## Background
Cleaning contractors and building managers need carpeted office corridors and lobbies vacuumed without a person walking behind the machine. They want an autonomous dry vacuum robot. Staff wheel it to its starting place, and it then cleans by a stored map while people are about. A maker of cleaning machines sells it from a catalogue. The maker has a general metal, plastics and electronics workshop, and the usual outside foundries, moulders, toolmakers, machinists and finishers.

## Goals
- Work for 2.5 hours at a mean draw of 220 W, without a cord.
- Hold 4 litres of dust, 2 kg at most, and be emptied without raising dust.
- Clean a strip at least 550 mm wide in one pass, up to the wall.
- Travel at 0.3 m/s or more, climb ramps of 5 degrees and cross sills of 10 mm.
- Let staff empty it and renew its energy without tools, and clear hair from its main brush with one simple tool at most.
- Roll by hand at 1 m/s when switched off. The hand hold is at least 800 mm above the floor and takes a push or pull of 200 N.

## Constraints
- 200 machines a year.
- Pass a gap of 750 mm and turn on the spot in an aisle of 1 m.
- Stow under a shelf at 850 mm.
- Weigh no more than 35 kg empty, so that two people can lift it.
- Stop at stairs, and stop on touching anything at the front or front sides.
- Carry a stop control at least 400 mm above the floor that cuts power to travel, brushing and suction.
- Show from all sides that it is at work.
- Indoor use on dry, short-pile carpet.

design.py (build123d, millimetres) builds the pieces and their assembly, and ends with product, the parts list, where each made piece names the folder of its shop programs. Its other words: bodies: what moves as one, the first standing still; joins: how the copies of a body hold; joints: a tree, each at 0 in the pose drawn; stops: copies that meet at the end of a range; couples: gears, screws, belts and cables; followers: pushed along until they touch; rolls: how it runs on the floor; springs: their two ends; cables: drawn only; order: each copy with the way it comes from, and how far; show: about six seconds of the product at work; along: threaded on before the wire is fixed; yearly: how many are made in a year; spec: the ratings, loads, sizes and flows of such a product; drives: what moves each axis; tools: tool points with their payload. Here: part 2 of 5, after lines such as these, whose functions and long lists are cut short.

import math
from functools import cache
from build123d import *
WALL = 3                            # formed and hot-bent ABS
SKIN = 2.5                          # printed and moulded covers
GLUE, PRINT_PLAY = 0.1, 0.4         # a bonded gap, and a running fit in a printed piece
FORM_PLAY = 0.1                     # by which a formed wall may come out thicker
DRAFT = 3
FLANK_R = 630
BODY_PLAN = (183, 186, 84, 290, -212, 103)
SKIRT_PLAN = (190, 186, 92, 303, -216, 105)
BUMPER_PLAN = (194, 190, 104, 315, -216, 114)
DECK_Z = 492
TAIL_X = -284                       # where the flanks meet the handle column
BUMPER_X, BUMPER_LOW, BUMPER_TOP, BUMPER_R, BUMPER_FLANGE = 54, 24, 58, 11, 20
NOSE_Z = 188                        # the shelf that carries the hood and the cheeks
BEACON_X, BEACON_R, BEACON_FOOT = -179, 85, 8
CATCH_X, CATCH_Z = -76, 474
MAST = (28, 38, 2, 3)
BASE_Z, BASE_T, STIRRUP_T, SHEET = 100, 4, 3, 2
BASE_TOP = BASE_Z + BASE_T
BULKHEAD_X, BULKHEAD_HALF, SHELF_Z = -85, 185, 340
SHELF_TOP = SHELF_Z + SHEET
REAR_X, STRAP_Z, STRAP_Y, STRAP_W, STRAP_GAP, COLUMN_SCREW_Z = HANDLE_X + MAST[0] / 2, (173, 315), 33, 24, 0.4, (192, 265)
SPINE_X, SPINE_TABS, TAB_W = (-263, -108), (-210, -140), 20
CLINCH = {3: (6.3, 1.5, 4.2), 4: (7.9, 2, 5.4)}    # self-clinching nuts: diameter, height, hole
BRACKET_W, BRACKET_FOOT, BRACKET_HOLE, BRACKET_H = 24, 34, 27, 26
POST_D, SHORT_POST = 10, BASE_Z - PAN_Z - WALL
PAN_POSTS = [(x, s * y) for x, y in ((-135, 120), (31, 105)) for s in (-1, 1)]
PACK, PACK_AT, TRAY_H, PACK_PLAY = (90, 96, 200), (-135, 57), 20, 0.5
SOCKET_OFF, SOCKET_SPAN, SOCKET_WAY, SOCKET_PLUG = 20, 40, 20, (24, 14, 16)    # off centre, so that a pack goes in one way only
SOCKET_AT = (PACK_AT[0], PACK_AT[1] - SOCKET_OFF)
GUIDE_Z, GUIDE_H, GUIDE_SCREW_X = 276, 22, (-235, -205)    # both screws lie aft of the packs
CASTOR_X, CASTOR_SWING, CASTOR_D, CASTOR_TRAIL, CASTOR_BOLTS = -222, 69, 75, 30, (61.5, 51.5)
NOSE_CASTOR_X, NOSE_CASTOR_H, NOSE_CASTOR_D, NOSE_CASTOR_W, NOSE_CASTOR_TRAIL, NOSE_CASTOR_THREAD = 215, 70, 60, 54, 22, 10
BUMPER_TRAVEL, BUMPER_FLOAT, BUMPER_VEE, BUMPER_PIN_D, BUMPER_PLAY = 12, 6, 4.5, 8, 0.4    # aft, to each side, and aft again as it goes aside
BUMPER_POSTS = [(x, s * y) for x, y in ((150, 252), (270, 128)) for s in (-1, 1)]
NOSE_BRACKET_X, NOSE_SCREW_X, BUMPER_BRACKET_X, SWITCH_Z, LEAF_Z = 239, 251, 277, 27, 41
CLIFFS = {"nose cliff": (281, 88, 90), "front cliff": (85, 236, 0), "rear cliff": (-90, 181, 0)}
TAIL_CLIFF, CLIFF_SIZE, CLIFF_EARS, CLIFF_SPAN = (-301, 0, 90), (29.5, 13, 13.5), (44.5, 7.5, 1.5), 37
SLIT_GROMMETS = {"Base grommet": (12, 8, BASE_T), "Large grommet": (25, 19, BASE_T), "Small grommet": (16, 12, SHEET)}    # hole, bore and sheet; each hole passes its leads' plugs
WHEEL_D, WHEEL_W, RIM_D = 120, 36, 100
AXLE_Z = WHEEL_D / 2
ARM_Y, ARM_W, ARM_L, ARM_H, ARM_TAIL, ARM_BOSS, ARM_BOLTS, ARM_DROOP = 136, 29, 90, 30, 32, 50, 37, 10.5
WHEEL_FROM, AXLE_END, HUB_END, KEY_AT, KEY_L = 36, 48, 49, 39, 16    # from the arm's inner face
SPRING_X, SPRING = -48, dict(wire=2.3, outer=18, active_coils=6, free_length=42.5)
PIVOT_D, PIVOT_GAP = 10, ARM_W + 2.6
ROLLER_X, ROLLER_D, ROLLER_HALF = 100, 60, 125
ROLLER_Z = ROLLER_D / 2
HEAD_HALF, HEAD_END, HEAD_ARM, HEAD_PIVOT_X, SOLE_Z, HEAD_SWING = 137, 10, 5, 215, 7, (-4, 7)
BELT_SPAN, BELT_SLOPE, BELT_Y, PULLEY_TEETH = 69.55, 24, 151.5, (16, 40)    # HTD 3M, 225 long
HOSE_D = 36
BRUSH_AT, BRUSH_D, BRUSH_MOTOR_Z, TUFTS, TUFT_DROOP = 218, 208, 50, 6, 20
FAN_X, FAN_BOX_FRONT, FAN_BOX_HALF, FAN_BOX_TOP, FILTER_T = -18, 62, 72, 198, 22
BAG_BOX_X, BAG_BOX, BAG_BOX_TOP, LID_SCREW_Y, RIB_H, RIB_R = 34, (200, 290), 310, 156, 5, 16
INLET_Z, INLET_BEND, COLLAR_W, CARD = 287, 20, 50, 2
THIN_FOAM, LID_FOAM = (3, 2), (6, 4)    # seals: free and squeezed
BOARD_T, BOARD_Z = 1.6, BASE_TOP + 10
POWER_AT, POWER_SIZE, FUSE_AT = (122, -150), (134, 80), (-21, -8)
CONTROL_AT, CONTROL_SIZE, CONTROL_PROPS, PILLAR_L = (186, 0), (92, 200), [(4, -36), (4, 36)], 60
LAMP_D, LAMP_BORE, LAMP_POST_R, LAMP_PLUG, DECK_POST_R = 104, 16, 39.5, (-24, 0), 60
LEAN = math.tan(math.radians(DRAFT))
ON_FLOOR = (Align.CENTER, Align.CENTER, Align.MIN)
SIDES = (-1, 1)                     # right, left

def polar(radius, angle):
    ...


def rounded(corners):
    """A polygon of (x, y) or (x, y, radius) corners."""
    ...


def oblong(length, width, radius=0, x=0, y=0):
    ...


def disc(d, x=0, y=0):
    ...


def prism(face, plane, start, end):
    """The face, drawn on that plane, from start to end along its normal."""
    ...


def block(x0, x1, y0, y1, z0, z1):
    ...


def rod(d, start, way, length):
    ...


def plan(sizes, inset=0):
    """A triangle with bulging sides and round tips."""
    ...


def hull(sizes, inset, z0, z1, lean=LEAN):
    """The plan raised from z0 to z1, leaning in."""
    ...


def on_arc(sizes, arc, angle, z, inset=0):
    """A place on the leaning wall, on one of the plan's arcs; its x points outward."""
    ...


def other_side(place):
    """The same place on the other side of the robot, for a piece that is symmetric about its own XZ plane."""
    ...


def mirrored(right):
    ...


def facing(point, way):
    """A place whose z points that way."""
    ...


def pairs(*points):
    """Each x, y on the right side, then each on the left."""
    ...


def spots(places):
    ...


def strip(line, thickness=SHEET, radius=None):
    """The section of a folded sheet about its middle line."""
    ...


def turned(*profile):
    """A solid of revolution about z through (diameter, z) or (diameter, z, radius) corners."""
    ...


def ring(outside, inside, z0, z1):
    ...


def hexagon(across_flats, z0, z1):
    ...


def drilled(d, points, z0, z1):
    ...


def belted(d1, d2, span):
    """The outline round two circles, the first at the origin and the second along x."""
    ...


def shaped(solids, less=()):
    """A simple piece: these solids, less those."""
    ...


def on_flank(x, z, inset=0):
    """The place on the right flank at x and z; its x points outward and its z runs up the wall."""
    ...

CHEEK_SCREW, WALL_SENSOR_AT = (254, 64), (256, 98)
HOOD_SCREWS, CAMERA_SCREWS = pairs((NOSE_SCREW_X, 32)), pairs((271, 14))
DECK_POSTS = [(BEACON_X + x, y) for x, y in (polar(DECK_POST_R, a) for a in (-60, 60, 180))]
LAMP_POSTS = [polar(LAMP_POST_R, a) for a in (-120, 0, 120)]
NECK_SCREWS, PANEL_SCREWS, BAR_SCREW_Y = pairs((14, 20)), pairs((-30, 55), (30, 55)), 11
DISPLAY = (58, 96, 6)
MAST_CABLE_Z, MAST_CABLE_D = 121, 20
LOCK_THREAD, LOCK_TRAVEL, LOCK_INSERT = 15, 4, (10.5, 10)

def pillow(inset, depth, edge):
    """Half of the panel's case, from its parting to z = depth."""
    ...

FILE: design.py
@cache
def make_panel_cover():
    with BuildPart() as p:
        add(pillow(0, 12, 11))
        add(pillow(2, 12, 11), mode=Mode.SUBTRACT)
        add(drilled(7, PANEL_SCREWS, 0, 10.2))
        add([*drilled(2.3, PANEL_SCREWS, 0, 8), prism(oblong(DISPLAY[0] - 8, DISPLAY[1] - 8, 3), Plane.XY, 9, 13)], mode=Mode.SUBTRACT)    # the screen's window
    return p.part


# ---- Frame
def level(place):
    """The place turned upright, its x still outward."""
    frame = Plane(place)
    return Plane(frame.origin, (frame.x_dir.X, frame.x_dir.Y, 0), (0, 0, 1)).location


def two_sides(right):
    return right + [other_side(place) for place in right]


BOND = WALL + 0.15                  # from a cover's outside to a bracket that is bonded to it
MAGNET_D, MAGNET_T, MAGNET_UP, STRIP_POST = 15, 3, 16, 40
SHELL_BRACKETS = two_sides([level(on_flank(x, z, BOND)) for x, z in ((-72, BASE_TOP), (-70, SHELF_TOP), (-180, SHELF_TOP + STRIP_POST))])
DOOR_STRIKES = two_sides([level(on_flank(x, z, WALL + GLUE + MAGNET_T)) for x, z in ((-226, BASE_TOP), (-122, SHELF_TOP), (-232, SHELF_TOP))])
SKIRT_BRACKETS = two_sides([on_arc(SKIRT_PLAN, 1, -96, BASE_TOP, BOND), on_arc(SKIRT_PLAN, 3, -9.5, BASE_TOP, BOND)])
BRACKET_SCREW = Pos(-BRACKET_HOLE, 0, SHEET)
STRIKE_PIN, STRIKE_PIN_AT = (3.1, 10), Pos(-12, 0, 0)    # a spring pin of 3 keeps each strike from turning on its screw


def bracket_holes(z):
    return spots(place * BRACKET_SCREW for place in SHELL_BRACKETS + DOOR_STRIKES + SKIRT_BRACKETS if abs(place.position.Z - z) < 1)


def strike_pins(z):
    return spots(place * STRIKE_PIN_AT for place in DOOR_STRIKES if abs(place.position.Z - z) < 1)


@cache
def make_cover_bracket():
    """Bonded to a cover on a jig, or standing behind a door as the strike for its magnet."""
    back = lambda z: (-SHEET / 2 / math.cos(math.radians(DRAFT)) - z * LEAN, z)
    with BuildPart() as p:
        add(prism(strip([(-BRACKET_FOOT, SHEET / 2), back(SHEET / 2), back(BRACKET_H)]), Plane.XZ, -BRACKET_W / 2, BRACKET_W / 2))
        with Locations(BRACKET_SCREW):
            Hole(2.25)
        with Locations(STRIKE_PIN_AT):
            Hole(1.6)
    return p.part


SHOE_PLAY, SHOE_FLARE, SHOE_REACH = 0.3, 25, 5


@cache
def make_door_shoe():
    """Bonded inside the door round a magnet; z points outward from the strike's face, and x down. Its cheeks centre the door on the strike and its lip hangs it there."""
    side, top, back = BRACKET_W / 2 + SHOE_PLAY, MAGNET_UP - BRACKET_H - SHOE_PLAY, MAGNET_T + GLUE
    flare = SHOE_REACH * math.tan(math.radians(SHOE_FLARE))
    mouth = lambda z, aside, up: (Pos(0, 0, z) * rounded([(top - up, -side - aside), (20, -side - aside), (20, side + aside), (top - up, side + aside)])).outer_wire()
    with BuildPart() as p:
        add(block(top - 3, MAGNET_D / 2 + 2, -side - 4, side + 4, -SHOE_REACH, back))
        add(Solid.make_loft([mouth(-SHOE_REACH, flare, 1), mouth(0, 0, 0), mouth(0.5, 0, 0)], ruled=True), mode=Mode.SUBTRACT)
        add(rod(2 * (FLANK_R - WALL - GLUE), (-20, 0, back + WALL - FLANK_R), (1, 0, 0), 40), mode=Mode.INTERSECT)
        Hole(MAGNET_D / 2 + GLUE)
    return p.part


ARM_MID, HEAD_MID = ARM_Y + ARM_W / 2, HEAD_HALF - ARM_W / 2
PIVOTS = [(-ARM_L, -ARM_MID), (-ARM_L, ARM_MID), (HEAD_PIVOT_X, -HEAD_MID), (HEAD_PIVOT_X, HEAD_MID)]
STIRRUP_W, STIRRUP_END, STIRRUP_HOLES, STIRRUP_DOWELS = 30, -12, [(-8, -7), (8, 7)], [(-8, 7), (8, -7)]
DOWEL_D, DOWEL_L, DOWEL_SEAT = 4, 8, 3.97    # pressed into the base plate, the dowels set each arm's toe
DOWEL_HOLE, DOWEL_SLOT = 4.05, 5    # a stirrup takes one dowel in a hole and the other in a slot of that width, with room for the zinc
PIVOT_SCREWS, PIVOT_DOWELS = ([(x + dx, y + dy) for x, y in PIVOTS for dx, dy in holes] for holes in (STIRRUP_HOLES, STIRRUP_DOWELS))
SMALL_BUFFERS = pairs((8, ARM_MID)) + pairs((HEAD_PIVOT_X - 50, HEAD_HALF - HEAD_ARM / 2))
LARGE_BUFFERS, DROOP_STOPS = pairs((HEAD_PIVOT_X + 28, HEAD_HALF - HEAD_ARM / 2)), pairs((-ARM_L - 28, ARM_MID))
SPRING_SEATS, DROP_SENSORS = pairs((SPRING_X, ARM_MID)), pairs((-ARM_L + 21, ARM_MID))
CASTOR_HOLES = pairs(*((CASTOR_X + s * CASTOR_BOLTS[0] / 2, CASTOR_BOLTS[1] / 2) for s in SIDES))
BULKHEAD_FEET, REAR_FEET = pairs((BULKHEAD_X + 14, 112), (BULKHEAD_X + 14, 134)), pairs((REAR_X + 16, 30))
SHELF_SCREWS = pairs((BULKHEAD_X - 12, 60), (BULKHEAD_X - 12, 125)) + REAR_FEET
FAN_BOX_FEET = pairs((-45, FAN_BOX_HALF + 11), (48, FAN_BOX_HALF + 11))
SOCKET_HOLES = [(s * SOCKET_SPAN / 2, 0) for s in SIDES]
SOCKET_SCREWS = pairs(*((SOCKET_AT[0] + x, SOCKET_AT[1]) for x, _ in SOCKET_HOLES))
LID_POSTS, NOSE_FEET = pairs((BAG_BOX_X, LID_SCREW_Y)), pairs((NOSE_SCREW_X, 58))
BRUSHES = [Pos(BRUSH_AT, s * BRUSH_AT, 0) * Rot(0, 0, 45 * s) for s in SIDES]
BRUSH_FEET = [(-43, -11), (-43, 11)]
BOARD_HOLES = lambda size: pairs((-size[0] / 2 + 5, size[1] / 2 - 5), (size[0] / 2 - 5, size[1] / 2 - 5))
BOARD_CORNERS = [(at[0] + x, at[1] + y) for at, size in ((POWER_AT, POWER_SIZE), (CONTROL_AT, CONTROL_SIZE)) for x, y in BOARD_HOLES(size)]
BOARD_FEET = BOARD_CORNERS + [(CONTROL_AT[0] + x, CONTROL_AT[1] + y) for x, y in CONTROL_PROPS]
PILLAR_FEET = [(x, y) for x, y in BOARD_CORNERS if x > 200 or y < -180 or y > 0]    # those that the bag box leaves in reach
BOARD_COVER_Z = BOARD_Z + BOARD_T + PILLAR_L
CLIFF_SENSORS = [Pos(x, y, BASE_Z) * Rot(180, 0, 0) * Rot(0, 0, angle) for x, y, angle in [*((x, s * y, angle) for s in SIDES for x, y, angle in CLIFFS.values()), TAIL_CLIFF]]
CLIFF_HOLES = [(s * CLIFF_SPAN / 2, 0) for s in SIDES]
PACK_WAY, WHEEL_WAYS, NOSE_WAYS, FRONT_WAYS, REAR_WAYS = (80, -93), pairs((122, 50)), pairs((286, 20)), pairs((85, 212)), pairs((-140, 146))
BASE_GROMMETS, LARGE_GROMMETS = NOSE_WAYS + FRONT_WAYS + REAR_WAYS, [PACK_WAY, *WHEEL_WAYS]
BASE_WAY, LARGE_WAY, SMALL_WAY = (hole for hole, _, _ in SLIT_GROMMETS.values())
SHELF_GROMMET, FAN_GROMMET = (-252, -14), (10, 140)
TIES, TIE_SPAN, STAY_FOOT = [(s * 154, z) for s in SIDES for z in (230, 290)], 18, (176, 310)    # y, z on the bulkhead
COMPUTER_X = -168
COMPUTER_FEET = pairs((COMPUTER_X - 55, 22), (COMPUTER_X + 55, 22))
SHELF_NUTS = COMPUTER_FEET + bracket_holes(SHELF_TOP) + bracket_holes(SHELF_TOP + STRIP_POST)


def spine_slots():
    return [oblong(TAB_W + 0.5, SHEET + 1, 0, x) for x in SPINE_TABS]


@cache
def make_base_plate():
    wheel_bays = [rounded([(-90, s * 300), (-90, s * 193, 3), (-50, s * 209, 3), (-50, s * 168, 5), (50, s * 168, 5), (50, s * 300)]) for s in SIDES]
    holes = {3: BOARD_FEET + spots(place * Pos(hole) for place in CLIFF_SENSORS for hole in CLIFF_HOLES),
             4: PIVOT_SCREWS + BULKHEAD_FEET + REAR_FEET + FAN_BOX_FEET + SOCKET_SCREWS + bracket_holes(BASE_TOP) + spots(b * Pos(f) for b in BRUSHES for f in BRUSH_FEET),
             6: SPRING_SEATS, 8: DROP_SENSORS,     # tapped; the 8 is M8 x 1
             DOWEL_SEAT: PIVOT_DOWELS, STRIKE_PIN[0]: strike_pins(BASE_TOP),
             4.5: PAN_POSTS + LID_POSTS + SMALL_BUFFERS + NOSE_FEET, 5.5: BUMPER_POSTS, 6.6: LARGE_BUFFERS + DROOP_STOPS, 9: CASTOR_HOLES + HOOD_SCREWS, NOSE_CASTOR_THREAD + 1: [(NOSE_CASTOR_X, 0)],
             SOCKET_WAY: pairs(SOCKET_AT), BASE_WAY: BASE_GROMMETS, LARGE_WAY: LARGE_GROMMETS, 40: spots(b * Pos(-7, 0) for b in BRUSHES), HOSE_D + 22: [(ROLLER_X, 0)]}
    with BuildPart() as p:
        with BuildSketch(Plane.XY.offset(BASE_Z)):
            add(plan(SKIRT_PLAN, 8))
            add(wheel_bays + spine_slots(), mode=Mode.SUBTRACT)
            for d, points in holes.items():
                with Locations(points):
                    Circle(d / 2, mode=Mode.SUBTRACT)
        extrude(amount=BASE_T)
    return p.part


@cache
def make_bulkhead():
    """It parts the battery bay from the air path, and closes the rear of the fan box."""
    low, high = BASE_TOP + SHEET / 2, SHELF_Z - SHEET / 2
    x0, x1 = BULKHEAD_X - SHEET / 2, BULKHEAD_X + SHEET / 2
    with BuildPart() as p:
        add(prism(strip([(BULKHEAD_X + 21, low), (BULKHEAD_X, low), (BULKHEAD_X, high), (BULKHEAD_X - 21, high)]), Plane.XZ, -BULKHEAD_HALF + 44, BULKHEAD_HALF - 44))
        add(block(x0, 0, -100, 100, BASE_TOP, BASE_TOP + 7), mode=Mode.SUBTRACT)
        add(block(x0, x1, -97, 97, BASE_TOP, BASE_TOP + 7))
        add(prism(oblong(2 * BULKHEAD_HALF, SHELF_Z - BASE_TOP - 24, 8, 0, (SHELF_Z + BASE_TOP) / 2), Plane.YZ, x0, x1))
        add([prism(oblong(110, 90, 15, s * 75, 268), Plane.YZ, x0, x1) for s in SIDES], mode=Mode.SUBTRACT)
        add([prism(oblong(2.6, 5, 0, y + s * TIE_SPAN / 2, z), Plane.YZ, x0, x1) for y, z in TIES for s in SIDES] + [rod(3.5, (x0, *STAY_FOOT), (1, 0, 0), SHEET)], mode=Mode.SUBTRACT)
        add([*drilled(4.5, BULKHEAD_FEET, BASE_TOP, BASE_TOP + SHEET), *drilled(CLINCH[4][2], SHELF_SCREWS[:4], SHELF_Z - SHEET, SHELF_Z)], mode=Mode.SUBTRACT)
    return p.part


@cache
def make_spine():
    """It stands between the packs, its tabs in the base plate and the shelf, and takes the handle's push and pull."""
    with BuildPart() as p:
        with BuildSketch(Plane.XZ):
            add(oblong(SPINE_X[1] - SPINE_X[0], SHELF_Z - BASE_TOP, 0, sum(SPINE_X) / 2, (SHELF_Z + BASE_TOP) / 2))
            add([oblong(TAB_W, SHELF_TOP - BASE_Z - 1, 0, x, (SHELF_TOP + BASE_Z) / 2 + 0.3) for x in SPINE_TABS])
            add([oblong(14, 8, 2, BEACON_X - DECK_POST_R, SHELF_Z), *(disc(4.5, x, GUIDE_Z) for x in GUIDE_SCREW_X)], mode=Mode.SUBTRACT)
        extrude(amount=SHEET / 2, both=True)
    return p.part


@cache
def make_rear_frame():
    x, low, high = REAR_X + BASE_T / 2, BASE_TOP + BASE_T / 2, SHELF_Z - BASE_T / 2
    across = lambda d, y, z: rod(d, (REAR_X, y, z), (1, 0, 0), BASE_T)
    with BuildPart() as p:
        add(prism(strip([(x + 20, low), (x, low), (x, high), (x + 20, high)], BASE_T), Plane.XZ, -44, 44))
        add([across(d, s * STRAP_Y, z) for d, heights in ((4, STRAP_Z), (4.5, COLUMN_SCREW_Z)) for z in heights for s in SIDES] + [across(BASE_WAY, 0, MAST_CABLE_Z)], mode=Mode.SUBTRACT)    # the 4 is tapped
        add([*drilled(4.5, REAR_FEET, BASE_TOP, BASE_TOP + BASE_T), *drilled(4, REAR_FEET, SHELF_Z - BASE_T, SHELF_Z)], mode=Mode.SUBTRACT)
    return p.part


@cache
def make_mast_strap():
    """Its feet stand off the rear frame, so that the screws draw it tight on the mast. The lower one lies over the ends of the mast's stop pin."""
    foot, back, side = -STRAP_GAP - SHEET / 2, -MAST[0] - SHEET / 2, MAST[1] / 2 + 0.4 + SHEET / 2
    with BuildPart() as p:
        add(prism(strip([(foot, -41), (foot, -side), (back, -side), (back, side), (foot, side), (foot, 41)]), Plane.XY, -STRAP_W / 2, STRAP_W / 2))
        add([rod(4.5, (0, s * STRAP_Y, 0), (-1, 0, 0), 5) for s in SIDES], mode=Mode.SUBTRACT)
    return p.part


@cache
def make_shelf():
    front = BULKHEAD_X + SHEET / 2
    edge = [(TAIL_X, -300), (-50, -300), (-50, -164, 4), (front, -164, 4), (front, -12, 4), (CATCH_X + 9, -12, 6)]
    holes = {CLINCH[4][2]: SHELF_NUTS, 4.5: SHELF_SCREWS + DECK_POSTS + [(CATCH_X, 0)], SMALL_WAY: [SHELF_GROMMET], STRIKE_PIN[0]: strike_pins(SHELF_TOP)}
    with BuildPart() as p:
        with BuildSketch(Plane.XY.offset(SHELF_Z)):
            add(plan(BODY_PLAN, 22))
            add(rounded(edge + [(x, -y, *r) for x, y, *r in edge[::-1]]), mode=Mode.INTERSECT)
            add(spine_slots(), mode=Mode.SUBTRACT)
            for d, points in holes.items():
                with Locations(points):
                    Circle(d / 2, mode=Mode.SUBTRACT)
        extrude(amount=SHEET)
    return p.part


@cache
def make_pack_tray():
    """Its walls place the pack, so that the socket carries no load."""
    x, y = (size / 2 + PACK_PLAY + SHEET / 2 for size in PACK[:2])
    trough = lambda half: strip([(-half, TRAY_H), (-half, SHEET / 2), (half, SHEET / 2), (half, TRAY_H)])
    with BuildPart() as p:
        add([prism(trough(x), Plane.XZ, 5 - y, y - 5), prism(trough(y), Plane.YZ, 5 - x, x - 5)])
        with Locations((0, SOCKET_OFF)):
            Hole(SOCKET_WAY / 2)
            with Locations(SOCKET_HOLES):
                Hole(2.25)
    return p.part


GUIDE_REAR, GUIDE_FRONT = (PACK_AT[0] + s * (PACK[0] / 2 + PACK_PLAY) for s in SIDES)
GUIDE_BACK, GUIDE_FLOOR, GUIDE_CHEEKS = PACK_AT[1] - PACK[1] / 2 - PACK_PLAY, SHEET / 2 + 2.5, (6, 3)


@cache
def make_pack_guide():
    """A fork on the spine round the pack's top. The index plunger in its rear cheek drops into the pack, which then can neither rise nor lean."""
    rear, front, y, half = GUIDE_REAR - GUIDE_CHEEKS[0], GUIDE_FRONT + GUIDE_CHEEKS[1], PACK_AT[1], GUIDE_H / 2
    tail, seat, mouth = GUIDE_SCREW_X[0] - 7, GUIDE_REAR - LOCK_THREAD, y + 16
    fork = [(tail, SHEET / 2), (front, SHEET / 2), (front, y - 10), (GUIDE_FRONT + 2, y - 10), (GUIDE_FRONT, y - 18), (GUIDE_FRONT, GUIDE_BACK, 6), (GUIDE_REAR, GUIDE_BACK, 6),
            (GUIDE_REAR, mouth - 8), (GUIDE_REAR - 3, mouth), (rear, mouth), (rear, y - 20), (rear - 10, GUIDE_BACK), (tail, GUIDE_BACK)]
    lock = Plane((seat, y, 0), z_dir=(1, 0, 0))
    with BuildPart() as p:
        add([prism(rounded(fork), Plane.XY, -half, half), prism(disc(16), lock, 0, LOCK_THREAD)])
        add([prism(disc(8.4), lock, 0, LOCK_THREAD), prism(disc(LOCK_INSERT[0]), lock, 0, LOCK_INSERT[1])], mode=Mode.SUBTRACT)
        with Locations([Plane((x, 0, 0), (1, 0, 0), (0, 1, 0)) for x in GUIDE_SCREW_X]):
            add(hexagon(7.4, GUIDE_FLOOR, GUIDE_BACK) + turned((0, 0), (4.5, 0), (4.5, GUIDE_BACK), (0, GUIDE_BACK)), mode=Mode.SUBTRACT)
    return p.part


NOSE_NUTS = pairs(*((WALL_SENSOR_AT[0], WALL_SENSOR_AT[1] + 11 * s) for s in SIDES), CHEEK_SCREW)


@cache
def make_nose_bracket():
    low, high = BASE_TOP + SHEET / 2, NOSE_Z - SHEET / 2
    with BuildPart() as p:
        add(prism(strip([(261, low), (NOSE_BRACKET_X, low), (NOSE_BRACKET_X, high), (264, high)]), Plane.XZ, -118, 118))
        add([prism(oblong(54, 48, 10, s * 39, 146), Plane.YZ, 230, 250) for s in SIDES], mode=Mode.SUBTRACT)
        add([*drilled(CLINCH[4][2], NOSE_FEET, BASE_TOP, low + 1), *drilled(9, HOOD_SCREWS, BASE_TOP, low + 1)], mode=Mode.SUBTRACT)
        add([*drilled(CLINCH[3][2], NOSE_NUTS, high - 1, NOSE_Z), *drilled(3.4, HOOD_SCREWS, high - 1, NOSE_Z)], mode=Mode.SUBTRACT)
    return p.part


SWITCH_AT, LEAF_SCREW_Y, LEAF_T = (290, 34), (12, 24), 0.8
LEVER_HINGE, LEVER_L, LEVER_PRESSED, LEVER_SWING, SWITCH_T = (7.6, -8.6), 42, 3, 9.5, 6.4
SWITCH_SCREWS = pairs(*((SWITCH_AT[0], SWITCH_AT[1] + 4.75 * s) for s in SIDES))
LEAF_NUTS = [(s * y, LEAF_Z) for s in SIDES for y in LEAF_SCREW_Y]    # y, z


@cache
def make_bumper_bracket():
    """It carries the bumper's leaf springs and switches; its lower half is narrow, so that the levers swing past it."""
    low, high = SWITCH_Z - SHEET / 2, BASE_Z - SHEET / 2
    half = [(42, 0), (42, 62, 4), (64, 72), (64, BASE_TOP)]
    with BuildPart() as p:
        add(prism(strip([(240, high), (BUMPER_BRACKET_X, high), (BUMPER_BRACKET_X, low), (SWITCH_AT[0] + 7, low)]), Plane.XZ, -100, 100))
        add(prism(rounded(half + [(-y, *rest) for y, *rest in half[::-1]]), Plane.YZ, 230, 310), mode=Mode.INTERSECT)
        add([rod(CLINCH[3][2], (BUMPER_BRACKET_X - 3, y, z), (1, 0, 0), 6) for y, z in LEAF_NUTS], mode=Mode.SUBTRACT)
        add([*drilled(4.5, NOSE_FEET, high - 1, BASE_Z), *drilled(9, HOOD_SCREWS, high - 1, BASE_Z)], mode=Mode.SUBTRACT)
        add(drilled(2, SWITCH_SCREWS, low - 1, SWITCH_Z), mode=Mode.SUBTRACT)
    return p.part


FINGER_Y, FINGER_W, FINGER_PAD_W, HOOK_D = 56, 6, 16, 4
HOOK_X = SWITCH_AT[0] - LEVER_HINGE[0] - (FINGER_Y - SWITCH_AT[1] - LEVER_HINGE[1]) * math.tan(math.radians(LEVER_PRESSED)) - HOOK_D / 2 - 0.16


@cache
def make_left_bumper_finger():
    """Bonded inside the bumper, flush with its edge. Its hook holds a switch pressed; any blow lets it go, and so does a broken lead."""
    nose = BUMPER_PLAN[3]
    with BuildPart() as p:
        add(prism(rounded([(HOOK_X - HOOK_D / 2, FINGER_Y - FINGER_W / 2, 2), (nose + 5, FINGER_Y - FINGER_W / 2), (nose + 5, FINGER_Y + FINGER_W / 2), (HOOK_X - HOOK_D / 2, FINGER_Y + FINGER_W / 2, 2)]), Plane.XY, BUMPER_LOW, SWITCH_Z))
        add([block(nose - 6, nose + 5, FINGER_Y - FINGER_PAD_W / 2, FINGER_Y + FINGER_PAD_W / 2, BUMPER_LOW, BUMPER_LOW + 10), *drilled(HOOK_D - GLUE, [(HOOK_X + GLUE / 2, FINGER_Y)], BUMPER_LOW, SWITCH_Z + 5)])
        add(hull(BUMPER_PLAN, WALL + 1 + GLUE, 0, BUMPER_TOP), mode=Mode.INTERSECT)
    return p.part


def make_right_bumper_finger():
    return mirrored(make_left_bumper_finger())


LEAF_TIP = (309.3, 108)


@cache
def make_bumper_leaf():
    """Bent further than it sits, it holds the bumper out."""
    root = BUMPER_BRACKET_X + (SHEET + LEAF_T) / 2
    with BuildPart() as p:
        add(prism(strip([(root, 6), (root, 34), LEAF_TIP, (LEAF_TIP[0] - 4, LEAF_TIP[1] + 10)], LEAF_T, 4), Plane.XY, -6, 6))
        add([rod(3.4, (BUMPER_BRACKET_X, y, 0), (1, 0, 0), 5) for y in LEAF_SCREW_Y], mode=Mode.SUBTRACT)
    return p.part


POST_HOLE, SPIGOT_D = 14, 7


def post(length, d=POST_D, threads=(4, 4), deep=(POST_HOLE, POST_HOLE)):
    """Tapped at its foot and, with a second thread, at its head."""
    with BuildPart() as p:
        Cylinder(d / 2, length, align=ON_FLOOR)
        add([rod(size, (0, 0, z), (0, 0, way), down) for size, down, z, way in zip(threads, deep, (0, length), (1, -1))], mode=Mode.SUBTRACT)
    return p.part


CASTOR_POST_D = 20
DECK_POST, CATCH_POST, CASTOR_POST = DECK_Z - WALL - SHELF_TOP, CATCH_Z - SHELF_TOP, BASE_Z - NOSE_CASTOR_H
LID_POST, LID_POST_SHOULDER = BAG_BOX_TOP + LID_FOAM[1] - BASE_TOP, BAG_BOX_TOP - WALL - 0.3 - BASE_TOP    # the flange is drawn least and comes out thickest


def make_short_post():
    return post(SHORT_POST)


def make_deck_post():
    return post(DECK_POST)


@cache
def make_lid_post():
    """Its shoulder carries the bag box's flange; the lid stops on its spigot, which sets the gasket's squeeze."""
    with BuildPart() as p:
        add(post(LID_POST))
        add(ring(POST_D + 1, SPIGOT_D, LID_POST_SHOULDER, LID_POST), mode=Mode.SUBTRACT)
    return p.part


def make_catch_post():
    return post(CATCH_POST, threads=[4])


def make_castor_post():
    return post(CASTOR_POST, CASTOR_POST_D, [NOSE_CASTOR_THREAD], [CASTOR_POST])


BUMPER_POST, BUMPER_POST_D, BUMPER_POST_HOLE, BUMPER_PIN = BASE_Z - BUMPER_TOP + WALL, 14, 13, WALL + 0.8
BUMPER_WASHER, BUMPER_COLLAR = (25, 5.3, 1.5), 2


def make_bumper_post():
    """The bumper's flange floats between its collar and a washer of the same size. Like the leaves, it has a dry film of PTFE, on which the bumper slides home."""
    wide, top = BUMPER_WASHER[0], BUMPER_PIN + BUMPER_COLLAR
    with BuildPart() as p:
        add(turned((0, 0), (BUMPER_PIN_D, 0), (BUMPER_PIN_D, BUMPER_PIN), (wide, BUMPER_PIN), (wide, top), (BUMPER_POST_D, top), (BUMPER_POST_D, BUMPER_POST), (0, BUMPER_POST)))
        with Locations((0, 0, 0), (0, 0, BUMPER_POST)):
            Hole(2.5, BUMPER_POST_HOLE)
    return p.part


# ---- Wheel drives. In an arm's frame z runs outward along the axle from the arm's inner face.
ARMS = [Plane((0, s * ARM_Y, AXLE_Z), (1, 0, 0), (0, s, 0)).location for s in SIDES]
ARM_HOLES = pairs((-ARM_BOLTS / 2, ARM_BOLTS / 2), (ARM_BOLTS / 2, ARM_BOLTS / 2))
GEARBOX_HOLES = [polar(14, 45 + 90 * k) for k in range(4)]
BEARING_SEAT, ARM_WINDOW, AXLE_SCREW_Z, KEY_WAY_D = ARM_W - 16, (-67, 14), 7, 5    # the last lets a hex key reach the axle's set screw
ARM_BORES = ((35, 3.5), 24, 28, 12)    # recess for the gearbox's screws, way for the axle, seat of two 6001 bearings, seat of the bushes


def arm_outline():
    half = [(-ARM_L - ARM_TAIL, -ARM_H / 2, 4), (-ARM_BOSS / 2 - 10, -ARM_H / 2, 9), (-ARM_BOSS / 2, -ARM_BOSS / 2, 6), (ARM_BOSS / 2, -ARM_BOSS / 2, 6)]
    return rounded(half + [(x, -y, r) for x, y, r in half[::-1]])


@cache
def make_wheel_arm():
    """The same arm, turned over, serves both sides."""
    (recess, deep), clear, seat, bush = ARM_BORES
    with BuildPart() as p:
        extrude(arm_outline(), ARM_W, dir=(0, 0, 1))
        add(turned((0, 0), (recess, 0), (recess, deep), (clear, deep), (clear, BEARING_SEAT), (seat, BEARING_SEAT), (seat, ARM_W - 0.5), (seat + 1, ARM_W), (0, ARM_W)), mode=Mode.SUBTRACT)
        add([*drilled(4.5, ARM_HOLES, 0, ARM_W), *drilled(bush, [(-ARM_L, 0)], 0, ARM_W), *drilled(ARM_WINDOW[1], [(ARM_WINDOW[0], 0)], 0, ARM_W)], mode=Mode.SUBTRACT)
        add([rod(6, (SPRING_X, -ARM_H / 2, ARM_W / 2), (0, 1, 0), ARM_H), rod(KEY_WAY_D, (0, 0, AXLE_SCREW_Z), (1, 0, 0), ARM_BOSS / 2)], mode=Mode.SUBTRACT)
    return p.part


@cache
def make_motor_plate():
    with BuildPart() as p:
        extrude(oblong(ARM_BOSS, ARM_BOSS, 6), BASE_T, dir=(0, 0, 1))
        Hole(11.05)     # the gearbox's centring boss
        with Locations(GEARBOX_HOLES):
            Hole(1.7)
        with Locations(ARM_HOLES):
            Hole(2)
    return p.part


@cache
def make_bearing_retainer():
    with BuildPart() as p:
        extrude(oblong(ARM_BOSS, ARM_BOSS, 6), SHEET, dir=(0, 0, 1))
        Hole(12.5)
        with Locations(ARM_HOLES):
            Hole(2.25)
    return p.part


@cache
def make_hub_washer():
    with BuildPart() as p:
        Cylinder(10, BASE_T, align=ON_FLOOR)
        Hole(2.75)
    return p.part


AXLE_PROFILE = [(20, 1), (21, 1.5), (21, BEARING_SEAT - 1), (17, BEARING_SEAT - 1), (17, BEARING_SEAT), (12, BEARING_SEAT), (12, ARM_W - 0.5), (11.97, ARM_W - 0.4), (11.97, AXLE_END - 0.5), (11, AXLE_END)]
AXLE_SOCKET, AXLE_THREAD, KEY_FLOOR, KEY_TOP = 18, 13, 3.5, 7.8


@cache
def make_wheel_axle():
    with BuildPart() as p:
        add(turned((8, 1), *AXLE_PROFILE, (5, AXLE_END), (5, AXLE_END - AXLE_THREAD), (0, AXLE_END - AXLE_THREAD), (0, AXLE_SOCKET), (8, AXLE_SOCKET)))
        add(rod(6, (0, 0, AXLE_SCREW_Z), (0, 1, 0), 11), mode=Mode.SUBTRACT)
        add(prism(oblong(4, KEY_L, 1.99, 0, KEY_AT), Plane.XZ, -7, -KEY_FLOOR), mode=Mode.SUBTRACT)    # DIN 6885 key 4 x 4
    return p.part


HUB_BOSS, HUB_RECESS, HUB_HOLES = 18, RIM_D - 8, (20, 29, 6)


@cache
def make_wheel_hub():
    outer = WHEEL_FROM + WHEEL_W
    with BuildPart() as p:
        add(turned((12, ARM_W), (HUB_BOSS, ARM_W), (HUB_BOSS, WHEEL_FROM), (RIM_D - 1, WHEEL_FROM), (RIM_D, WHEEL_FROM + 0.5), (RIM_D, outer - 0.5), (RIM_D - 1, outer), (HUB_RECESS, outer), (HUB_RECESS, HUB_END), (12, HUB_END)))
        add(block(0, KEY_TOP, -2, 2, ARM_W, HUB_END), mode=Mode.SUBTRACT)
        with PolarLocations(HUB_HOLES[1], HUB_HOLES[2]):
            Hole(HUB_HOLES[0] / 2, 2 * outer)
    return p.part


@cache
def make_tyre():
    with BuildPart() as p:
        add(turned((RIM_D + GLUE, -WHEEL_W / 2), (WHEEL_D, -WHEEL_W / 2, 5), (WHEEL_D, WHEEL_W / 2, 5), (RIM_D + GLUE, WHEEL_W / 2)))
    return p.part


SPRING_FITTED = BASE_Z - AXLE_Z - ARM_H / 2


@cache
def make_arm_spring():
    return shaped([ring(SPRING["outer"], SPRING["outer"] - 2 * SPRING["wire"], 0, SPRING_FITTED)])


@cache
def make_pivot_bracket():
    """A stirrup under the base plate, for a wheel arm or an arm of the head. Its slot points at its dowel hole, and takes up the scatter of the dowels' distance."""
    side, top = (PIVOT_GAP + STIRRUP_T) / 2, BASE_Z - AXLE_Z
    hole, slot = (Vector(at) for at in STIRRUP_DOWELS)
    with BuildPart() as p:
        add(prism(strip([(-side, STIRRUP_END), (-side, top - STIRRUP_T / 2), (side, top - STIRRUP_T / 2), (side, STIRRUP_END)], STIRRUP_T), Plane.YZ, -STIRRUP_W / 2, STIRRUP_W / 2))
        add([rod(PIVOT_D, (0, -30, 0), (0, 1, 0), 60), *drilled(4.5, STIRRUP_HOLES, top - STIRRUP_T, top), *drilled(DOWEL_HOLE, STIRRUP_DOWELS[:1], top - STIRRUP_T, top)], mode=Mode.SUBTRACT)
        with BuildSketch(Plane(slot + (0, 0, top), slot - hole, (0, 0, 1))):
            SlotOverall(DOWEL_SLOT, DOWEL_HOLE)
        extrude(amount=-STIRRUP_T, mode=Mode.SUBTRACT)
    return p.part


PIN_GRIP, PIN_GROOVE = PIVOT_GAP + 2 * STIRRUP_T + 0.6, (8, 1.05)    # for a DIN 6799 8 clip
PIN_PROFILE = [(14, -2.5), (14, 0), (PIVOT_D - 0.05, 0), (PIVOT_D - 0.05, PIN_GRIP + 3), (PIVOT_D - 1.05, PIN_GRIP + 3.5)]


@cache
def make_pivot_pin():
    with BuildPart() as p:
        add(turned((0, -2.5), *PIN_PROFILE, (0, PIN_GRIP + 3.5)))
        add(ring(PIVOT_D, PIN_GROOVE[0], PIN_GRIP, PIN_GRIP + PIN_GROOVE[1]), mode=Mode.SUBTRACT)
    return p.part


# ---- Cleaning head
BELT_PLANE = Plane((ROLLER_X, 0, ROLLER_Z), Vector(1, 0, 0).rotate(Axis.Y, -BELT_SLOPE), (0, 1, 0))     # x from the roller to its motor, z to the left
HOOD_R, HOOD_BEND, HEAD_ARM_TOP, OUTLET_FLANGE = ROLLER_D / 2 + 3, 10, 78, 3
HOOD_TOP = ROLLER_Z + HOOD_R + WALL
SOLE_SCREWS = pairs(*((ROLLER_X + 27 * s, HEAD_HALF - HEAD_END / 2) for s in SIDES))
COVER_SCREWS, MOTOR_SCREWS, INSERT = [(36, -29), (36, 29)], [(BELT_SPAN, -12.5), (BELT_SPAN, 12.5)], (4, 6)    # the last: diameter and length of a brass insert M3
CAPS = [Plane((ROLLER_X, s * (HEAD_HALF - HEAD_END), ROLLER_Z), (0, 0, 1), (0, s, 0)).location for s in SIDES]     # x up, z outward
CAP_HALF, CAP_TONGUE, CAP_SEAT, CAP_BORE, CAP_PLAY = 15.5, 3, (21.99, 8), 14, 0.3
HOUSING_D, HOUSING_FLANGE, HOUSING_SEAT, HOUSING_L = 26, (30, 3), 15, 16.5
SOLE_INSERT, SOLE_MOUTH = (5, 6), (42, 2 * (HEAD_HALF - HEAD_END + CAP_TONGUE + CAP_PLAY))


def arch(half, bottom, corner):
    return rounded([(ROLLER_X - half, bottom), (ROLLER_X + half, bottom), (ROLLER_X + half, ROLLER_Z + half, corner), (ROLLER_X - half, ROLLER_Z + half, corner)])


def cap_outline(grow=0, tongue=0):
    half, foot = CAP_HALF + grow, SOLE_Z - ROLLER_Z - tongue
    return rounded([(foot, -half), (half, -half, half - 1), (half, half, half - 1), (foot, half)])

def housing_outline(play=0):
    (flange, thick), d = HOUSING_FLANGE, HOUSING_D + 2 * play
    return [(flange + 2 * play, 0), (flange + 2 * play, thick), (d, thick), (d, HOUSING_L - 0.5), (d - 1, HOUSING_L)]


@cache
def make_head_hood():
    with BuildPart() as p:
        add(prism((arch(HOOD_R + WALL, SOLE_Z, HOOD_BEND + WALL) - arch(HOOD_R, 0, HOOD_BEND)).face(), Plane.XZ, HEAD_ARM + GLUE - HEAD_HALF, HEAD_HALF - HEAD_ARM - GLUE))
        add(drilled(HOSE_D + 0.2, [(ROLLER_X, 0)], ROLLER_Z, HOOD_TOP), mode=Mode.SUBTRACT)
    return p.part


@cache
def make_head_outlet():
    with BuildPart() as p:
        add(turned((HOSE_D - 4, -WALL), (HOSE_D, -WALL), (HOSE_D, GLUE), (HOSE_D + 8, GLUE), (HOSE_D + 8, OUTLET_FLANGE), (HOSE_D, OUTLET_FLANGE), (HOSE_D, 20), (HOSE_D - 2, 22), (HOSE_D - 4, 22)))
    return p.part


@cache
def head_arm():
    """On the left. It closes the end of the hood and reaches forward to the pivot on which the head floats."""
    front, tail = ROLLER_X + HOOD_R + WALL, HEAD_PIVOT_X + ARM_TAIL
    arm = rounded([(ROLLER_X + 20, SOLE_Z), (front + 4, SOLE_Z, 10), (196, 48, 20), (tail, 64, 6), (tail, HEAD_ARM_TOP, 4), (ROLLER_X + 10, HEAD_ARM_TOP, 10), (ROLLER_X, 60)])
    with BuildPart() as p:
        add([prism(outline, Plane.XZ, -HEAD_HALF, HEAD_ARM - HEAD_HALF) for outline in (arm, arch(HOOD_R + WALL, SOLE_Z, HOOD_BEND + WALL))])
        add([prism(arch(HOOD_R - GLUE, SOLE_Z, HOOD_BEND), Plane.XZ, -HEAD_HALF, HEAD_END - HEAD_HALF), rod(20, (HEAD_PIVOT_X, HEAD_HALF, AXLE_Z), (0, -1, 0), ARM_W)])
        add([rod(12, (HEAD_PIVOT_X, HEAD_HALF, AXLE_Z), (0, -1, 0), ARM_W), *drilled(SOLE_INSERT[0], SOLE_SCREWS, SOLE_Z, SOLE_Z + SOLE_INSERT[1] + 2)], mode=Mode.SUBTRACT)
    return p.part


@cache
def make_left_head_arm():
    """It carries the roller's motor and the housing of its drive shaft, which stay when the roller is taken out."""
    slots = [oblong(16.4, 13.4, 6.6, BELT_SPAN), *(oblong(6.4, 3.4, 1.6, x, y) for x, y in MOTOR_SCREWS)]    # the motor slides to tighten the belt
    with BuildPart() as p:
        add([head_arm(), *(prism(disc(8, x, y), BELT_PLANE, HEAD_HALF - 8, HEAD_HALF) for x, y in COVER_SCREWS)])
        add(CAPS[1] * turned((0, 0), *housing_outline(GLUE), (0, HOUSING_L)), mode=Mode.SUBTRACT)
        add([prism(slot, BELT_PLANE, HEAD_HALF - HEAD_END + 1, HEAD_HALF) for slot in slots], mode=Mode.SUBTRACT)
        add([prism(disc(INSERT[0], x, y), BELT_PLANE, HEAD_HALF - INSERT[1] - 1, HEAD_HALF) for x, y in COVER_SCREWS], mode=Mode.SUBTRACT)
    return p.part


def make_right_head_arm():
    """The roller's bearing cap slides up its notch."""
    with BuildPart() as p:
        add(mirrored(head_arm()))
        add(CAPS[0] * prism(cap_outline(CAP_PLAY), Plane.XY, 0, HEAD_END), mode=Mode.SUBTRACT)
    return p.part


@cache
def make_bearing_cap():
    """Holds a 608 bearing. It stands on the sole plate, and its tongue in the plate's mouth keeps the roller on its drive pin."""
    with BuildPart() as p:
        add([prism(cap_outline(), Plane.XY, 0, HEAD_END), prism(cap_outline(tongue=SHEET), Plane.XY, 0, CAP_TONGUE)])
        add(turned((0, 0), (CAP_SEAT[0] + 1, 0), (CAP_SEAT[0], 0.5), CAP_SEAT, (CAP_BORE, CAP_SEAT[1]), (CAP_BORE, HEAD_END), (0, HEAD_END)), mode=Mode.SUBTRACT)
    return p.part


HOUSING_BORE = [(CAP_SEAT[0] + 1, 0), (CAP_SEAT[0], 0.5), (CAP_SEAT[0], HOUSING_SEAT), (CAP_BORE, HOUSING_SEAT), (CAP_BORE, HOUSING_L)]


@cache
def make_bearing_housing():
    """Bonded into the left arm; two 608 bearings carry the drive shaft and its pulley."""
    with BuildPart() as p:
        add(turned(*housing_outline(), *HOUSING_BORE[::-1]))
    return p.part


ROLLER_SHAFT_D, ROLLER_JOURNAL, ROLLER_SHOULDER, ROLLER_SHIFT = 11.9, 8.01, HEAD_HALF - 9, 10    # the journal is 8 m5; the roller comes off its drive pin by the last
DRIVE_PIN, DRIVE_PIN_Y = (3, 24), ROLLER_HALF - 4


def stub_profile(start, end, collar=()):
    """A nose for the roller's bore and a journal for 608 bearings; z is the distance from the roller's middle."""
    return [(ROLLER_SHAFT_D - 2, start), (ROLLER_SHAFT_D, start + 1), *collar, (ROLLER_SHAFT_D, ROLLER_SHOULDER), (ROLLER_JOURNAL, ROLLER_SHOULDER), (ROLLER_JOURNAL, end - 0.5), (ROLLER_JOURNAL - 1, end)]


DRIVE_PROFILE = stub_profile(ROLLER_HALF - ROLLER_SHIFT + 0.5, HEAD_HALF + 28)
IDLE_PROFILE = stub_profile(ROLLER_HALF - 20, HEAD_HALF - 1, [(ROLLER_SHAFT_D, ROLLER_HALF), (20, ROLLER_HALF), (20, ROLLER_HALF + 1.5), (ROLLER_SHAFT_D, ROLLER_HALF + 1.5)])


@cache
def make_roller_shaft():
    """Its cross pin drives the roller by a slot in the core."""
    with BuildPart() as p:
        add(turned((0, DRIVE_PROFILE[0][1]), *DRIVE_PROFILE, (0, DRIVE_PROFILE[-1][1])))
        add(rod(DRIVE_PIN[0], (-10, 0, DRIVE_PIN_Y), (1, 0, 0), 20), mode=Mode.SUBTRACT)
    return p.part


@cache
def make_idle_shaft():
    """It pulls out of the roller by hand, with its bearing and cap."""
    with BuildPart() as p:
        add(turned((0, IDLE_PROFILE[0][1]), *IDLE_PROFILE, (0, IDLE_PROFILE[-1][1])))
    return p.part


@cache
def make_sole_plate():
    """Its nose is a ramp that lifts the head over a sill."""
    z, front = SOLE_Z - SHEET / 2, ROLLER_X + HOOD_R + WALL
    with BuildPart() as p:
        add(prism(strip([(ROLLER_X - HOOD_R - WALL, z), (front + 4, z), (front + 16, z + 9)]), Plane.XZ, -HEAD_HALF, HEAD_HALF))
        add([prism(oblong(*SOLE_MOUTH, 1, ROLLER_X), Plane.XY, 0, SOLE_Z), *drilled(4.5, SOLE_SCREWS, 0, SOLE_Z)], mode=Mode.SUBTRACT)
        add([block(front + 1, 200, s * 120 - 20 * (s < 0), s * 120 + 20 * (s > 0), 0, 20) for s in SIDES], mode=Mode.SUBTRACT)
    return p.part


@cache
def make_wiper():
    with BuildPart() as p:
        extrude(oblong(2 * HEAD_HALF, 24, 2), SHEET, dir=(0, 0, 1))
    return p.part


@cache
def make_belt_cover():
    deep = 32
    with BuildPart() as p:
        extrude(belted(48, 38, BELT_SPAN), deep, dir=(0, 0, 1))
        fillet(p.faces().sort_by(Axis.Z)[-1].edges(), 3)
        add([prism(oblong(10, 16, 4.5, x, y - math.copysign(3, y)), Plane.XY, 0, 3) for x, y in COVER_SCREWS])
        add([prism(belted(45, 35, BELT_SPAN), Plane.XY, 0, deep - 2), *drilled(3.4, COVER_SCREWS, 0, 3)], mode=Mode.SUBTRACT)
    return p.part


# ---- Side brushes. In a brush's frame x points outward over the tip.
BRUSH_MOTOR_HOLES = pairs((0.75, 13.42), (-14.75, 13.42))
BRUSH_HUB_PROFILE = [(30, 18), (36, 20), (36, 31), (34, 32), (18, 32), (18, 41.5), (17, 42)]    # it passes over a sill of 15
BRUSH_SCREW_Z, TUFT_ROOT = 37, (8, 27.5)
TUFT_PLACES = [Rot(0, 0, 360 * k / TUFTS) * Pos(TUFT_ROOT[0], 0, TUFT_ROOT[1]) * Rot(0, 90 + TUFT_DROOP, 0) for k in range(TUFTS)]


@cache
def make_brush_bracket():
    low, high = BRUSH_MOTOR_Z - SHEET / 2, BASE_Z - SHEET / 2
    with BuildPart() as p:
        add(prism(strip([(14, low), (-31, low), (-31, high), (-55, high)]), Plane.XZ, -20, 20))
        add([*drilled(12.3, [(0, 0)], 0, BRUSH_MOTOR_Z), *drilled(3.4, BRUSH_MOTOR_HOLES, 0, BRUSH_MOTOR_Z), *drilled(4.5, BRUSH_FEET, 90, BASE_Z)], mode=Mode.SUBTRACT)
        add(drilled(7, [(-47, 0)], 90, BASE_Z), mode=Mode.SUBTRACT)    # clears the stud of the power board's pillar
    return p.part


@cache
def make_brush_hub():
    with BuildPart() as p:
        add(turned((6, BRUSH_HUB_PROFILE[0][1]), *BRUSH_HUB_PROFILE, (6, BRUSH_HUB_PROFILE[-1][1])))
        add([place * rod(5, (0, 0, 0), (0, 0, 1), 15) for place in TUFT_PLACES] + [rod(4, (0, 0, BRUSH_SCREW_Z), (1, 0, 0), 10)], mode=Mode.SUBTRACT)
    return p.part


# ---- Air path: mouth, hose, riser, bag, foam filter, fan, exhaust filter
FAN_SCREWS = [(FAN_X + x, y) for x, y in (polar(40, a) for a in (0, 120, 240))]
BAG_BOX_SCREWS, FILTER_SCREWS = pairs((-40, 55), (8, 58)), pairs((28, 40))
FILTER_X, FILTER_FLANGE = FAN_BOX_FRONT - SHEET - FILTER_T / 2, (20, 69, 80)    # its middle; the rear, front and half width of its flange
STUB_PEG = (ROLLER_X, 25)
FAN_INLET, LID_T, BAG_BOX_FOOT = 50, 8, FAN_BOX_TOP + THIN_FOAM[1]
BAG_FLOOR, FAN_BOX_REAR = BAG_BOX_FOOT + WALL + FORM_PLAY, BULKHEAD_X + SHEET / 2 + THIN_FOAM[1]


@cache
def make_fan_box():
    """The grille in its top keeps fingers out of the fan while the bag is changed. The exhaust filter slides down between the top's edge and two lips."""
    side, low, high = FAN_BOX_HALF - SHEET / 2, BASE_TOP + SHEET / 2, FAN_BOX_TOP - SHEET / 2
    grille = [oblong(5, round(2 * math.sqrt((FAN_INLET / 2) ** 2 - (abs(x) + 1) ** 2)), 2, FAN_X + x) for x in range(-21, 22, 7)]
    lips = [strip([(FILTER_X, s * side), (FAN_BOX_FRONT - SHEET / 2, s * side), (FAN_BOX_FRONT - SHEET / 2, s * (side - 10))]) for s in SIDES]
    with BuildPart() as p:
        add(prism(strip([(-side - 21, low), (-side, low), (-side, high), (side, high), (side, low), (side + 21, low)]), Plane.YZ, FAN_BOX_REAR, FAN_BOX_FRONT - 6))
        add(block(FILTER_X - FILTER_T / 2 + 0.5, FAN_BOX_FRONT, -FAN_BOX_HALF, FAN_BOX_HALF, FAN_BOX_TOP - 6, FAN_BOX_TOP), mode=Mode.SUBTRACT)
        add([prism(lip, Plane.XY, BASE_TOP + 8, FAN_BOX_TOP - 6) for lip in lips])
        add([*drilled(4.5, FAN_BOX_FEET, BASE_TOP, low + 1), *drilled(4.5, FAN_SCREWS, high - 1, high + 1), *drilled(CLINCH[4][2], BAG_BOX_SCREWS + FILTER_SCREWS, high - 1, high + 1)], mode=Mode.SUBTRACT)
        add([*(prism(slot, Plane.XY, high - 1, high + 1) for slot in grille), rod(SMALL_WAY, (FAN_GROMMET[0], 0, FAN_GROMMET[1]), (0, -1, 0), FAN_BOX_HALF)], mode=Mode.SUBTRACT)
    return p.part


@cache
def make_fan_ring():
    """One seals the fan under the fan box's top, the other the bag box on it."""
    with BuildPart() as p:
        add(ring(104, FAN_INLET, 0, THIN_FOAM[0]))
        with Locations([(x - FAN_X, y) for x, y in FAN_SCREWS]):
            Hole(4.25)
    return p.part


@cache
def make_fan_box_seal():
    """Stuck on the bulkhead; the fan box's rear edge beds in it."""
    with BuildPart() as p:
        extrude(oblong(2 * FAN_BOX_HALF + 8, FAN_BOX_TOP + 4 - BASE_TOP, 0, 0, (FAN_BOX_TOP + 4 + BASE_TOP) / 2), THIN_FOAM[0], dir=(0, 0, 1))
    return p.part


def bag_box_outline(grow=0):
    return oblong(BAG_BOX[0] + 2 * grow, BAG_BOX[1] + 2 * grow, 28 + grow, BAG_BOX_X)


def bag_flange(corner=0):
    return oblong(BAG_BOX[0] + 20, 2 * LID_SCREW_Y + 18, corner, BAG_BOX_X)


def filter_slot():
    return oblong(FILTER_T + 2, 2 * FAN_BOX_HALF, 5.5, FILTER_X)


def ribbed_outline(grow):
    """Round ribs up the walls, and four across the floor, hold the bag off the tub, so that the air leaves all of its paper."""
    x, y = (size / 2 + RIB_R - RIB_H for size in BAG_BOX)
    middles = [(BAG_BOX_X + s * x, along) for s in SIDES for along in (-96, -52, 52, 96)] + [(BAG_BOX_X + along, s * y) for s in SIDES for along in (-48, 0, 48)]
    face = bag_box_outline(grow).cut(*(Pos(middle) * Face(Wire.make_circle(RIB_R - grow)) for middle in middles)).faces()[0]
    roots = [v for v in face.vertices() if any(abs(math.dist((v.X, v.Y), middle) - RIB_R + grow) < 0.01 for middle in middles) and bag_box_outline(grow).outer_wire().distance_to(v) < 0.01]
    return face.fillet_2d(RIB_R + grow, roots)


def floor_ribs(inset):
    radius = RIB_R + inset
    rib = turned((0, -radius), (2 * radius, -radius, radius - 0.5), (2 * radius, 18 + radius, radius - 0.5), (0, 18 + radius))
    return [facing((BAG_BOX_X + x, s * (FILTER_FLANGE[2] + 14), BAG_FLOOR - WALL + RIB_H - RIB_R), (0, s, 0)) * rib for s in SIDES for x in (-24, 24)]


@cache
def bag_box_body(inset):
    """The tub and its flange; with inset, the tool."""
    flange, floor = BAG_BOX_TOP - WALL + inset, BAG_FLOOR - WALL + inset
    tub = Solid.make_loft([(Pos(0, 0, z) * ribbed_outline(-inset - (BAG_BOX_TOP - z) * LEAN)).outer_wire() for z in (floor, flange)], ruled=True)
    tub = tub.fillet(8 - inset, tub.faces().sort_by(Axis.Z)[0].edges())
    body = tub.fuse(prism(oblong(BAG_BOX[0] + 40 - inset, BAG_BOX[1] + 60 - inset, 0, BAG_BOX_X), Plane.XY, flange, BAG_BOX_TOP + 1.02)).solid()
    body = body.fillet(2 + inset, max((f for f in body.faces() if abs(f.center().Z - flange) < 0.01), key=lambda f: f.area).inner_wires()[0].edges())
    return body.cut(*floor_ribs(inset)).solid()


@cache
def make_bag_box():
    with BuildPart() as p:
        add(bag_box_body(0))
        add(prism(bag_flange(), Plane.XY, 0, BAG_BOX_TOP), mode=Mode.INTERSECT)
        add(bag_box_body(WALL), mode=Mode.SUBTRACT)
        add(prism(filter_slot(), Plane.XY, 0, BAG_FLOOR), mode=Mode.SUBTRACT)
        add([*drilled(4.5, [*BAG_BOX_SCREWS, *FILTER_SCREWS, STUB_PEG], 0, BAG_FLOOR), *drilled(SPIGOT_D + 0.5, LID_POSTS, 0, BAG_BOX_TOP), *drilled(9, FAN_SCREWS, 0, BAG_FLOOR), *drilled(FAN_INLET, [(FAN_X, 0)], 0, BAG_FLOOR), *drilled(HOSE_D + 0.4, [(ROLLER_X, 0)], 0, BAG_FLOOR)], mode=Mode.SUBTRACT)
    return p.part


@cache
def make_lid_gasket():
    with BuildPart() as p:
        with BuildSketch():
            add(bag_flange(12))
            add([bag_box_outline(2), *(disc(SPIGOT_D, x, y) for x, y in LID_POSTS)], mode=Mode.SUBTRACT)
        extrude(amount=LID_FOAM[0])
    return p.part


@cache
def make_bag_lid():
    with BuildPart() as p:
        extrude(bag_flange(12), LID_T, dir=(0, 0, 1))
        with Locations(LID_POSTS):
            Hole(2.5)
    return p.part


SLIDE_X = ROLLER_X - INLET_BEND - SKIN     # the face on which the collar's seal is stuck
CARD_X, CARD_FOOT = SLIDE_X - THIN_FOAM[1] - CARD, INLET_Z - COLLAR_W / 2
BAG_FRONT = CARD_X - 3.5


@cache
def make_inlet_stub():
    """The hose goes on below. It rises to the top of the box and turns aft, where the bag's card collar slides down two grooves; no dirt can run back."""
    bore, elbow, half, top = HOSE_D - 4, INLET_Z - INLET_BEND, COLLAR_W / 2, BAG_BOX_TOP - 4
    riser = turned((bore, BAG_FLOOR - 26), (HOSE_D - 2, BAG_FLOOR - 26), (HOSE_D, BAG_FLOOR - 24), (HOSE_D, BAG_FLOOR), (HOSE_D + 4, BAG_FLOOR), (HOSE_D + 4, BAG_FLOOR + SKIN), (HOSE_D, BAG_FLOOR + SKIN), (HOSE_D, elbow), (bore, elbow))
    bend = Solid.revolve(Pos(ROLLER_X, 0, elbow) * (disc(HOSE_D) - disc(bore)).face(), 90, Axis((ROLLER_X - INLET_BEND, 0, elbow), (0, -1, 0)))
    with BuildPart() as p:
        add(block(CARD_X - SKIN, SLIDE_X + SKIN, -half - 3.5, half + 3.5, CARD_FOOT - 3, top))
        add([block(CARD_X, SLIDE_X, -half - 0.5, half + 0.5, CARD_FOOT, top), block(CARD_X - SKIN, CARD_X, 4 - half, half - 4, CARD_FOOT + 3, top), rod(bore, (SLIDE_X, 0, INLET_Z), (1, 0, 0), SKIN)], mode=Mode.SUBTRACT)
        add([Pos(ROLLER_X, 0) * riser, bend])
        add([prism(oblong(10, 12, 2, STUB_PEG[0], STUB_PEG[1] - 2), Plane.XY, BAG_FLOOR, BAG_FLOOR + SKIN), *drilled(4, [STUB_PEG], BAG_FLOOR - WALL, BAG_FLOOR)])    # the peg points it aft
    return p.part


@cache
def make_collar_seal():
    with BuildPart() as p:
        add(ring(HOSE_D + 6, HOSE_D - 4, 0, THIN_FOAM[0]))
    return p.part


# ---- Boards, bare
def board(size, pegs=(), props=()):
    with BuildPart() as p:
        extrude(oblong(*size), BOARD_T, dir=(0, 0, 1))
        with Locations([*BOARD_HOLES(size), *props]):
            Hole(1.6)
        for peg in pegs:
            with Locations(peg):
                Hole(1.2)
    return p.part


def make_power_board():
    return board(POWER_SIZE, [FUSE_AT])


def make_control_board():
    return board(CONTROL_SIZE, props=CONTROL_PROPS)


@cache
def make_board_cover():
    """A roof over the power and control boards: what is spilt or dropped at a bag change can't reach them."""
    (power_rear, power_front), (control_rear, control_front) = ((at[0] - size[0] / 2 - 6, at[0] + size[0] / 2 + 4) for at, size in ((POWER_AT, POWER_SIZE), (CONTROL_AT, CONTROL_SIZE)))
    half, outer = CONTROL_SIZE[1] / 2 + 4, POWER_AT[1] - POWER_SIZE[1] / 2 - 4
    corners = [(control_rear, half), (control_front, half), (control_front, -half), (power_front, -half), (power_front, outer), (power_rear, outer), (power_rear, -half), (control_rear, -half)]
    with BuildPart() as p:
        extrude(rounded([(x, y, 5) for x, y in corners]), WALL, dir=(0, 0, 1))
        with Locations(PILLAR_FEET):
            Hole(1.7)
    return p.part


def make_lamp_board():
    with BuildPart() as p:
        Cylinder(LAMP_D / 2, BOARD_T, align=ON_FLOOR)
        Hole(LAMP_BORE / 2)
        with Locations(LAMP_POSTS):
            Hole(2.15)
    return p.part


# ---- Standard parts
HEADS = {"ISO7380": {3: (5.7, 1.65), 4: (7.6, 2.2), 5: (9.5, 2.75), 6: (10.5, 3.3), 8: (14, 4.4), 10: (17.5, 5.5)}, "ISO4762": {2: (3.8, 2), 3: (5.5, 3), 4: (7, 4), 6: (10, 6)}, "TAPPING": {2.9: (5.5, 2.4), 3.9: (7.4, 3.2)}}


@cache
def make_screw(standard):
    kind, size = standard.split()
    d, length = map(float, size.lstrip("M").split("x"))
    if kind == "ISO4026":
        return shaped([turned((0, -length), (0.78 * d, -length), (d, 0.11 * d - length), (d, 0), (0, 0))], [hexagon(d / 2, -0.4 * length, 0)])
    head, high = HEADS[kind][d]
    tip = [(0.2 * d, -length), (d, 0.8 * d - length)] if kind == "TAPPING" else [(d, -length)]
    crown = {"ISO7380": [(head, 0.2 * high), (0.85 * head, 0.6 * high), (0.5 * head, high)], "ISO4762": [(head, high)], "TAPPING": [(head, 0.55 * high), (0.65 * head, high)]}[kind]
    return shaped([turned((0, -length), *tip, (d, 0), (head, 0), *crown, (0, high))], [hexagon(0.62 * d, 0.4 * high, high)])


@cache
def make_thin_nut():
    return shaped([hexagon(13, 0, 4)], drilled(8, [(0, 0)], 0, 4))


@cache
def make_lock_nut(d):
    flats, high, over_all = {4: (7, 3.2, 5), 8: (13, 6.8, 9.2)}[d]
    return shaped([hexagon(flats, 0, high), turned((0, high), (0.94 * flats, high), (0.8 * flats, over_all), (0, over_all))], drilled(d, [(0, 0)], 0, over_all))


@cache
def make_clinch_nut(d):
    body, high, shank = CLINCH[d]
    return shaped([turned((d, -0.9), (shank, -0.9), (shank, 0), (body, 0), (body, high), (d, high))])


@cache
def make_insert(d, length):
    return shaped([ring(d, d - 1, -length, 0)])


@cache
def make_cable_tie():
    """Drawn through two slots of the bulkhead, round the leads that lie on its front. x = 0 is the sheet's rear face."""
    loop = lambda grow: prism(oblong(8.2 + 2 * grow, TIE_SPAN - 1.2 + 2 * grow, 0.6 + grow, 4.1), Plane.XY, -1.8, 1.8)
    return shaped([loop(1.2), block(8.2, 12.8, -3.2, 3.2, -3.1, 3.1)], [loop(0)])


@cache
def make_ring(outside, inside, high):
    """A washer, a sleeve or a bearing's inner ring."""
    return shaped([ring(outside, inside, 0, high)])


@cache
def make_round(d, length):
    """A dowel or a magnet."""
    return shaped(drilled(d, [(0, 0)], 0, length))
